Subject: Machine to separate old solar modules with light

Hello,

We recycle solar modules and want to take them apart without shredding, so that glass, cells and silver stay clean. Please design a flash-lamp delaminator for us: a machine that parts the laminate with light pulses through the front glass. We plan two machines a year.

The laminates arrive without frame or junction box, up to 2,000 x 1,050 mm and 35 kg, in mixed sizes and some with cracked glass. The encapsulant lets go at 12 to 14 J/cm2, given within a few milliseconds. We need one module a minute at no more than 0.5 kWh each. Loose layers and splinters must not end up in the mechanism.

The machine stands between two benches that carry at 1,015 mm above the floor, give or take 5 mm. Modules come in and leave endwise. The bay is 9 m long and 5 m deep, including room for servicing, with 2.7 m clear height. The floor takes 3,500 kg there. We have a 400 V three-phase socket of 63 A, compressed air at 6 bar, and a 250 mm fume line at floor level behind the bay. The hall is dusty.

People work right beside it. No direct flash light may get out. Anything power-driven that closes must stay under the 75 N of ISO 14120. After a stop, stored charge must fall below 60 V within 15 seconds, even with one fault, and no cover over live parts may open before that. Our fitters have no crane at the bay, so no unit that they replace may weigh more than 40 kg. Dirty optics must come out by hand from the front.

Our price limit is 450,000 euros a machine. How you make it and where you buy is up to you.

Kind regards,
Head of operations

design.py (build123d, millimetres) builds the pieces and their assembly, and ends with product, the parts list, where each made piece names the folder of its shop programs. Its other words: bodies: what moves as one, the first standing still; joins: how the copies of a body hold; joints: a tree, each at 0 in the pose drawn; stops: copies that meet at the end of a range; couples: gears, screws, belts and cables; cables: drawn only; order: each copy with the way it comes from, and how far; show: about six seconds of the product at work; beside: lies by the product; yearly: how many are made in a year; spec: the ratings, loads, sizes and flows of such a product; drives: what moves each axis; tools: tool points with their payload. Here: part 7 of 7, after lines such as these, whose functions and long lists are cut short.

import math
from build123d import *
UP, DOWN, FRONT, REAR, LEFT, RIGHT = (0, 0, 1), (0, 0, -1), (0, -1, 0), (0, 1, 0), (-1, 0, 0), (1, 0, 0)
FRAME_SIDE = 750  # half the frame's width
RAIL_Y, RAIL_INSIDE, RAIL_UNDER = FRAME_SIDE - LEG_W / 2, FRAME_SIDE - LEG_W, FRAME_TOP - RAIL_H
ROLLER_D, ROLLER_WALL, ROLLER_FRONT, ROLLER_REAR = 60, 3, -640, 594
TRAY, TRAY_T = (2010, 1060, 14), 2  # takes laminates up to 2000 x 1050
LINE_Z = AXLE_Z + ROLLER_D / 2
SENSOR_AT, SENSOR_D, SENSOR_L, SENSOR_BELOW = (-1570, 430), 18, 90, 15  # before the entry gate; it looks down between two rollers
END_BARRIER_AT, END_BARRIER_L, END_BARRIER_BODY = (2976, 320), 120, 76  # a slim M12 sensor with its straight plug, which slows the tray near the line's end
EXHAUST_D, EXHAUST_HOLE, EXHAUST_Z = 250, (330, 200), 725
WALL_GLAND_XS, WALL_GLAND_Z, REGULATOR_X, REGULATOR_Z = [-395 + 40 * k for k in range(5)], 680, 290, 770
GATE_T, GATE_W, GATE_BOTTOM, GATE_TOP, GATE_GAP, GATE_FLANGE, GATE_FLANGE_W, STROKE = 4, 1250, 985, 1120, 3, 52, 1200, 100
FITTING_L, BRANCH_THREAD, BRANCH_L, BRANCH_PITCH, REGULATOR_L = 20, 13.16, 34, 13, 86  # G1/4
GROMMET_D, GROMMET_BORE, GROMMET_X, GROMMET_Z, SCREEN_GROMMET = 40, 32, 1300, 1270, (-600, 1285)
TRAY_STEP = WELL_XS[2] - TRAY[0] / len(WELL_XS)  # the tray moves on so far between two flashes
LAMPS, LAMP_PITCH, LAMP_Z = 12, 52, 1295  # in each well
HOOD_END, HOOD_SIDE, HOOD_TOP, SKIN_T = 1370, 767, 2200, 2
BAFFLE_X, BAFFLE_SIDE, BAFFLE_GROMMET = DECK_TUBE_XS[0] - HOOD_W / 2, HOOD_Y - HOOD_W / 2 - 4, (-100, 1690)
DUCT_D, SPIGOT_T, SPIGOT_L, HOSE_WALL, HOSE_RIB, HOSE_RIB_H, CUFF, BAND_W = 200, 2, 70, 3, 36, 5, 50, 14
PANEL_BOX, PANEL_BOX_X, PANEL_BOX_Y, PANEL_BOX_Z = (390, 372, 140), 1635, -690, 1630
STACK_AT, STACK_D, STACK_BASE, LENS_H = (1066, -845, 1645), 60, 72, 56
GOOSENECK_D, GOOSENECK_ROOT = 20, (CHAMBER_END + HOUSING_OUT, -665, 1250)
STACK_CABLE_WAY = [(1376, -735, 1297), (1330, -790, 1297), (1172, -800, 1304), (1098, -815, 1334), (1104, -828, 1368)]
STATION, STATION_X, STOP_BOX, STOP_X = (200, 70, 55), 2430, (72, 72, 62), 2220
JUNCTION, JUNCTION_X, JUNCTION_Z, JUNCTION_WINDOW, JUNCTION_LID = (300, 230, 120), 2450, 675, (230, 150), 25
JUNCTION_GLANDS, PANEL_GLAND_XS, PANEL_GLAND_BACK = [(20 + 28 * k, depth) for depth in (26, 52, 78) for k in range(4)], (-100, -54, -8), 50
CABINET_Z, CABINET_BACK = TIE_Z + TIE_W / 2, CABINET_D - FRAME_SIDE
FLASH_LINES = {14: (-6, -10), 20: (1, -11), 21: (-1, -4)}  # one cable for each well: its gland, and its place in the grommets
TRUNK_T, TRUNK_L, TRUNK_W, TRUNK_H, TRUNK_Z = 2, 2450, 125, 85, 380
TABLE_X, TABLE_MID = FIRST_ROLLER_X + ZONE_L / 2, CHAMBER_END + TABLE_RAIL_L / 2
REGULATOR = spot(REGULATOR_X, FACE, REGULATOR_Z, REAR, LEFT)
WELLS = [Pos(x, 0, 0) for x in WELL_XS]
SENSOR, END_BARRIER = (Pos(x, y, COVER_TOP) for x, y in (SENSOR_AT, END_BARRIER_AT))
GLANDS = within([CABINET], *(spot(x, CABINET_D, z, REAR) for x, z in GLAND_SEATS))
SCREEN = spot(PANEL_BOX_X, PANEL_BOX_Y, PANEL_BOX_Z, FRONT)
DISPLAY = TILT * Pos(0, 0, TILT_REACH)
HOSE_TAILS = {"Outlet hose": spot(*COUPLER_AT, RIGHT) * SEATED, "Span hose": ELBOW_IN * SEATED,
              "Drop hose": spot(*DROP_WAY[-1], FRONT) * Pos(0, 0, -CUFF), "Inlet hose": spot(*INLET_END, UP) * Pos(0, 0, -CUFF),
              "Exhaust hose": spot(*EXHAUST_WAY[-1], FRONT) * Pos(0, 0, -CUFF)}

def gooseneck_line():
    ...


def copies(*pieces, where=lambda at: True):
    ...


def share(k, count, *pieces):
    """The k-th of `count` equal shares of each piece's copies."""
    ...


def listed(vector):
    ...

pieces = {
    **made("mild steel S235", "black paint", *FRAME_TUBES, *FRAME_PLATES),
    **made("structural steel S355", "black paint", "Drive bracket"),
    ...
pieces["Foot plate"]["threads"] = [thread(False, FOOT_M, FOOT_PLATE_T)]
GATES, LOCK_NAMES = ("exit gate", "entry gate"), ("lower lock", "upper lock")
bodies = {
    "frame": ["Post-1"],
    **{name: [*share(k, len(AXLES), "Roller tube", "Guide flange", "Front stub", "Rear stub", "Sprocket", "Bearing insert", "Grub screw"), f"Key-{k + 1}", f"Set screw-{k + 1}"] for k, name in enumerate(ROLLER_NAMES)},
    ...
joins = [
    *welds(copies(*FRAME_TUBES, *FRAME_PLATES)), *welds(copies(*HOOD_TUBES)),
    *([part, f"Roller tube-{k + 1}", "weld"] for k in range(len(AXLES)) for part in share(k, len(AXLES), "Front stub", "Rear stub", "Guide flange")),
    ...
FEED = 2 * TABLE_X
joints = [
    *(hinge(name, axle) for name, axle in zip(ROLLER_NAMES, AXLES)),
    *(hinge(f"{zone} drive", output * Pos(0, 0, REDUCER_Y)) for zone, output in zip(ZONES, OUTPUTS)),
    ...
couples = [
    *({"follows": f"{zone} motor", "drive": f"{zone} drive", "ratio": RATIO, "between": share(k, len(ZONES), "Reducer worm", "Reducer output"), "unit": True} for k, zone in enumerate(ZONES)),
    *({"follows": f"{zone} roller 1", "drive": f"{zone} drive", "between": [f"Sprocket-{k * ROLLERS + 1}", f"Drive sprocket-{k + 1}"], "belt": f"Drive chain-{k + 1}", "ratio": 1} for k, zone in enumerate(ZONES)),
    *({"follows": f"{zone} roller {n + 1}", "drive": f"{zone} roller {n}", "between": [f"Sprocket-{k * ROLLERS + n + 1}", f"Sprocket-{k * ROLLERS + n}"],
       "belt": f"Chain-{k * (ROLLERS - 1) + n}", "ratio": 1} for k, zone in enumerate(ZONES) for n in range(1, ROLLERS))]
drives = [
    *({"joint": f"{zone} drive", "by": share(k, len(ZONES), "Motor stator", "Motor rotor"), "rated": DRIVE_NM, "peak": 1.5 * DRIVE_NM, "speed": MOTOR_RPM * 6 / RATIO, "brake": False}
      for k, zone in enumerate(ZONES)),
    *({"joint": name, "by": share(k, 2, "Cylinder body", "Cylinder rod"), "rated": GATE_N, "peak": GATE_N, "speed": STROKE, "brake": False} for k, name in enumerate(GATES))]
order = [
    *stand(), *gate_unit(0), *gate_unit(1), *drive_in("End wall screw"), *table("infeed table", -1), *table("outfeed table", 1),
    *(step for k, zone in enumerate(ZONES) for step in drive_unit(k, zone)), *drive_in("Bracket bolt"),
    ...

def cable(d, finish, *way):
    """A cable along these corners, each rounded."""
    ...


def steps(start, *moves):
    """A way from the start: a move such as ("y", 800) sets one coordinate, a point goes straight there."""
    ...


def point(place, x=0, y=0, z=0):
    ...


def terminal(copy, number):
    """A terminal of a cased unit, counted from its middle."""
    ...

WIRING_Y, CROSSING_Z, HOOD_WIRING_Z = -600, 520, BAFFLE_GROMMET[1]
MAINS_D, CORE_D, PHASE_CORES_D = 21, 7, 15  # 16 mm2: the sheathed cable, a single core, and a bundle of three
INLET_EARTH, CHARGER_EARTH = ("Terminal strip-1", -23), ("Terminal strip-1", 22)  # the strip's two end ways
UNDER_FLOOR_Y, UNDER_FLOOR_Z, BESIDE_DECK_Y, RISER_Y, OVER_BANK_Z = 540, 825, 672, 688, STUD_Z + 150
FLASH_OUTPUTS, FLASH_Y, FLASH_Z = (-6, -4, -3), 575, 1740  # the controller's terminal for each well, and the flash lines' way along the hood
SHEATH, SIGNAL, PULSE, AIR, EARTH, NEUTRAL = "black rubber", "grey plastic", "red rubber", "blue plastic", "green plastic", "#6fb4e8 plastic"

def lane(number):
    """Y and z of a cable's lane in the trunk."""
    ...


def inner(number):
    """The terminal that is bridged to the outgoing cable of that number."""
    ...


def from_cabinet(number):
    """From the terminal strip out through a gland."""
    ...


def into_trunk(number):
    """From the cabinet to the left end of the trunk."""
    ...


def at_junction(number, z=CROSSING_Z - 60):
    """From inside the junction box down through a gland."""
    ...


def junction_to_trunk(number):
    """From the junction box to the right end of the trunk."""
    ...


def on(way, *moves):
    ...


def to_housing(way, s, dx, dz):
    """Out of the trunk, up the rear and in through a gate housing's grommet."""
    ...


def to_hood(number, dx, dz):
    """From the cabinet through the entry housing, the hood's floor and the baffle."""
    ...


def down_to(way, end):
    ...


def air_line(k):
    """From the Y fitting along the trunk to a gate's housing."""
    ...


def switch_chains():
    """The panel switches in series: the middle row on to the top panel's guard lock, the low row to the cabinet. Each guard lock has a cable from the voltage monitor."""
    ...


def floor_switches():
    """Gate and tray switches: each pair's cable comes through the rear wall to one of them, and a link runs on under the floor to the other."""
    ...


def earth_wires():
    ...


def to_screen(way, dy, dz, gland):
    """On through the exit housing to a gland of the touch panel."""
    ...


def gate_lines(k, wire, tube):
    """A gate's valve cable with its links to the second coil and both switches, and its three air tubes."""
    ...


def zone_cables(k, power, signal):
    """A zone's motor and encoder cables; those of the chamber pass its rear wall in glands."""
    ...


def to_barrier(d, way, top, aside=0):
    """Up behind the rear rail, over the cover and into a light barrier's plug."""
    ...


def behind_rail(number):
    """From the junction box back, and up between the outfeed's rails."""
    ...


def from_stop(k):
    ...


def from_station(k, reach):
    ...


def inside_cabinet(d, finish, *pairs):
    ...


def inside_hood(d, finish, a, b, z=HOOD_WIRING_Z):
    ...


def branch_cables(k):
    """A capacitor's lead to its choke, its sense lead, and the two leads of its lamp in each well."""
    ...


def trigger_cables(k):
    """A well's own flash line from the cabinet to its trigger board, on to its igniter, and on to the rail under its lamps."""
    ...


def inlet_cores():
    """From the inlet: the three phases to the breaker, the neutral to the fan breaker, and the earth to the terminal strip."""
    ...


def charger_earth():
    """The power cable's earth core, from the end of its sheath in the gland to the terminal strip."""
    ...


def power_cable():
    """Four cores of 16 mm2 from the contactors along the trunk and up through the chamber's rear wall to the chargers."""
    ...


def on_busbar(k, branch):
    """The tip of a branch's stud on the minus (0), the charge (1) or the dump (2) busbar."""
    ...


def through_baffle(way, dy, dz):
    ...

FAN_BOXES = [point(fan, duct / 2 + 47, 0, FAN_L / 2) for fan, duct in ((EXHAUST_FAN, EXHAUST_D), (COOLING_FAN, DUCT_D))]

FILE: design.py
stack_cable = cable(4, SHEATH, *on(to_housing(junction_to_trunk(5), 1, -9, 0), ("y", SCREEN_GROMMET[0] + 100), (GROMMET_X - 9, SCREEN_GROMMET[0] - 9, SCREEN_GROMMET[1] + 7),
                                   ("x", STACK_CABLE_WAY[0][0]), *STACK_CABLE_WAY))
stack_cable["through"] += [*(["frame", listed(Vector(GOOSENECK_ROOT) + gooseneck_line() @ (k / 24) + Vector(0, 13, 0)), listed(gooseneck_line() % (k / 24))] for k in range(16, 23)),
                           *(["frame", listed(Vector(STACK_AT) + Vector(0, 17, z)), UP] for z in (-12, 33))]  # tied along the gooseneck
monitor_cable = cable(6, SHEATH, *steps(point(SCREEN, 60, 60, 0), ("y", PANEL_BOX_Y + 60), ("z", PANEL_BOX_Z + PANEL_BOX[1] / 2 - 40)))
monitor_cable["through"] += [["monitor tilt", listed(point(DISPLAY, 120, -60, z)), listed(Plane(DISPLAY).z_dir)] for z in (-30, 0)]  # a loose loop follows the monitor

cables = [
    # In the cabinet
    *inlet_cores(), charger_earth(), *inside_cabinet(6, EARTH, (CHARGER_EARTH, inner(17))),
    *inside_cabinet(PHASE_CORES_D, SHEATH, (("Breaker-1", 0), ("Contactor-2", 0)), (("Contactor-2", 2), ("Contactor-1", -2))),
    *inside_cabinet(8, SHEATH, (("Contactor-1", 0), ("Drive breaker-1", -2))),
    *inside_cabinet(6, SHEATH, *((("Drive breaker-1", 1), (inverter, 2)) for inverter in copies("Inverter")), *(((inverter, -3), inner(k + 1)) for k, inverter in enumerate(copies("Inverter"))),
                    (("Breaker-1", 2), ("Fan breaker-1", 1)), (("Fan breaker-1", -1), ("Power supply-1", -2)), *((("Fan breaker-1", 0), inner(number)) for number in (10, 11))),
    *inside_cabinet(5, SIGNAL, *((("Power supply-1", 1), inner(number)) for number in (9, 18)), (("Power supply-1", 0), ("Controller-1", 5)), (("Controller-1", -5), inner(5)),
                    (("Controller-1", 3), ("Safety relay-1", -2)), *((("Safety relay-1", -1), inner(number)) for number in (8, 9, 13, 18)), (("Safety relay-2", 0), inner(13)),
                    (("Controller-1", 4), ("Safety relay-2", -2)), (("Safety relay-2", -1), inner(19)), *((("Safety relay-2", 1), inner(number)) for number in (15, 16)),
                    *((("Controller-1", way), inner(number)) for way, number in ((1, 4), (2, 6), (2, 7), (6, 9), (6, 12))),
                    *((("Controller-1", output), inner(number)) for output, number in zip(FLASH_OUTPUTS, FLASH_LINES)),
                    *((("Safety relay-1", k), (contactor, -1)) for k, contactor in enumerate(copies("Contactor"))), *((("Controller-1", k - 2), (inverter, 0)) for k, inverter in enumerate(copies("Inverter")))),
    *earth_wires(), *switch_chains(), *floor_switches(),
    # Drives, light barriers, stations and fans
    *zone_cables(0, into_trunk(1), into_trunk(4)), *zone_cables(1, into_trunk(2), into_trunk(5)), *zone_cables(2, into_trunk(3), junction_to_trunk(1)),
    to_barrier(6, into_trunk(6), point(SENSOR, 0, 0, SENSOR_L - SENSOR_BELOW)),
    to_barrier(4, on(behind_rail(3), ("y", FRAME_SIDE + 15)), point(END_BARRIER, 0, 0, END_BARRIER_L - SENSOR_BELOW), 12),
    cable(6, SHEATH, *on(from_station(0, STATION_X + 165), ("z", RAIL_UNDER - 70), ("y", CABINET_BACK + 70), ("x", GLANDS[7].position.X), ("z", GLANDS[7].position.Z)), *from_cabinet(7)[::-1]),
    cable(6, SHEATH, *on(from_stop(0), ("y", CABINET_BACK + 90), ("x", GLANDS[8].position.X), ("z", GLANDS[8].position.Z)), *from_cabinet(8)[::-1]),
    cable(6, SHEATH, *on(from_station(1, STATION_X + 145), ("z", RAIL_UNDER - 30), ("y", -RAIL_Y), ("z", CROSSING_Z - 60), ("y", at_junction(9)[-1].Y)), *at_junction(9)[::-1]),
    cable(6, SHEATH, *on(from_stop(1), ("y", -FRAME_SIDE - 60), ("z", CROSSING_Z - 60)), *at_junction(8)[::-1]),
    cable(9, SIGNAL, *on(into_trunk(9), ("x", JUNCTION_X + JUNCTION_GLANDS[0][0])), *at_junction(0, lane(9)[1])[::-1]),
    cable(7, SHEATH, *on(into_trunk(10), ("x", FAN_BOXES[0].X + 60), ("z", EXHAUST_Z), ("y", FAN_BOXES[0].Y), FAN_BOXES[0])),
    cable(7, SHEATH, *on(into_trunk(11), ("x", HOOD_END + 20), ("z", HOOD_TOP + 45), ("y", FAN_BOXES[1].Y + 70), ("x", FAN_BOXES[1].X), FAN_BOXES[1])),
    # Gates, screens and stack light
    *gate_lines(0, to_housing(junction_to_trunk(4), 1, 0, 9), air_line(0)), *gate_lines(1, to_housing(into_trunk(12), -1, 8, 7), air_line(1)),
    cable(10, AIR, *steps(point(REGULATOR, REGULATOR_L / 2, 0, 28), ("x", REGULATOR_X - 78), ("y", FRAME_SIDE + TRUNK_W + 30), ("z", 5), ("y", FRAME_SIDE + 600))),
    cable(6, SIGNAL, *to_screen(to_housing(into_trunk(15), 1, 9, 0), 0, 7, 0)), cable(6, SIGNAL, *to_screen(to_housing(junction_to_trunk(6), 1, 0, 0), -6, -4, 1)),
    cable(5, SIGNAL, *to_screen(to_housing(junction_to_trunk(7), 1, 7, -7), 6, -4, 2)),
    monitor_cable, stack_cable,
    # In the hood
    power_cable(), cable(9, SIGNAL, *down_to(to_hood(13, -5, 6), terminal("Voltage monitor-1", 8))), cable(6, SIGNAL, *down_to(to_hood(16, 11, 0), terminal("Charger-1", -14))),
    *(inside_hood(d, finish, terminal(f"Charger-{k}", a), terminal(f"Charger-{k + 1}", b), HOOD_WIRING_Z + 30) for k in (1, 2) for d, finish, a, b in ((MAINS_D, SHEATH, 12, 15), (6, SIGNAL, -10, -11))),
    cable(5, SIGNAL, *down_to(on(through_baffle(steps(terminal("Thermal cut-out-1", 0), ("x", BAFFLE_X - 60)), 8, 6), ("x", BAFFLE_X + 40)), terminal("Charger-1", -16))),
    inside_hood(5, SIGNAL, terminal("Air switch-1", 1), terminal("Charger-1", -12), HOOD_WIRING_Z - 30),
    cable(6, AIR, *on(through_baffle([terminal("Air switch-1", -2)], -11, 6), ("x", BAFFLE_X - 8))),  # senses the pressure that the lamp tunnel takes
    *(inside_hood(7, finish, terminal(charger, 6 + 3 * bar), on_busbar(bar, 2 + 4 * k), OVER_BANK_Z) for k, charger in enumerate(copies("Charger")) for bar, finish in enumerate((SHEATH, PULSE))),
    *(line for k, (relay, resistor) in enumerate(zip(copies("Dump relay"), copies("Dump resistor"))) for line in (
        inside_hood(7, PULSE, on_busbar(2, 5 + 2 * k), terminal(relay, 3), OVER_BANK_Z), inside_hood(7, PULSE, terminal(relay, 0), terminal(resistor, -3)),
        inside_hood(7, SHEATH, terminal(resistor, 3), on_busbar(0, 3 + 8 * k), OVER_BANK_Z), inside_hood(6, SIGNAL, terminal(relay, -5), terminal("Voltage monitor-1", 6 + k), HOOD_WIRING_Z + 70))),
    inside_hood(5, SHEATH, terminal("Voltage monitor-1", -8), on_busbar(0, LAMPS - 1), OVER_BANK_Z),
    *(line for k in range(LAMPS) for line in branch_cables(k)), *(line for k in range(len(WELLS)) for line in trigger_cables(k))]


def carried(feed):
    """The tray so far from its start, and the turn of the rollers that have carried it there."""
    infeed, chamber, outfeed = (math.degrees(way / (ROLLER_D / 2)) for way in (min(feed, TABLE_X - TRAY_STEP), feed, max(feed - TABLE_X - TRAY_STEP, 0)))
    return {"feed": feed, "infeed drive": infeed, "chamber drive": chamber, "outfeed drive": outfeed}


product = {
    "name": "Flash-lamp delaminator for solar modules",
    "yearly": 2,
    "pieces": pieces, "bodies": bodies, "joins": joins, "joints": joints, "couples": couples, "drives": drives,
    "stops": [{"joint": name, "at": end, "between": share(k, 2, "Cylinder rod", "Cylinder body")} for k, name in enumerate(GATES) for end in (0, STROKE)]
             + [{"joint": joint["name"], "at": end, "between": joint["holds_by"]} for joint in joints if joint["name"].startswith("monitor") for end in joint["range"]],
    "tools": [{"on": "Laminate-1", "at": [-TABLE_X, 0, LINE_Z + TRAY_T], "payload_kg": 35}],
    "cables": cables, "order": order,
    "beside": copies("Module frame", "Blue cells", "Black cells", "Floor hose"),
    "show": [{"move": {"entry gate": STROKE}, "seconds": 0.5}, {"move": carried(TABLE_X - TRAY_STEP), "seconds": 1.6, "steady": True},
             {"move": {"entry gate": 0}, "seconds": 0.5}, {"light": True, "seconds": 0.3},
             *(step for feed in (TABLE_X, TABLE_X + TRAY_STEP) for step in ({"light": False, "move": carried(feed), "seconds": 0.3}, {"light": True, "seconds": 0.3})),
             {"light": False, "move": {"exit gate": STROKE}, "seconds": 0.5}, {"move": carried(FEED), "seconds": 1.6, "steady": True},
             {"move": {"exit gate": 0}, "seconds": 0.5}],
    "spec": {"grams": 2600000,
             "volts": 400, "watts": 33000,
             "flows": [{"of": "air", "bar": 0.002, "in": listed(HOSE_TAILS["Inlet hose"].position), "out": listed(HOSE_TAILS["Drop hose"].position), "bore": DUCT_D}]}}  # the cooling air: DN 200, which the flat lamp tunnel exceeds in section
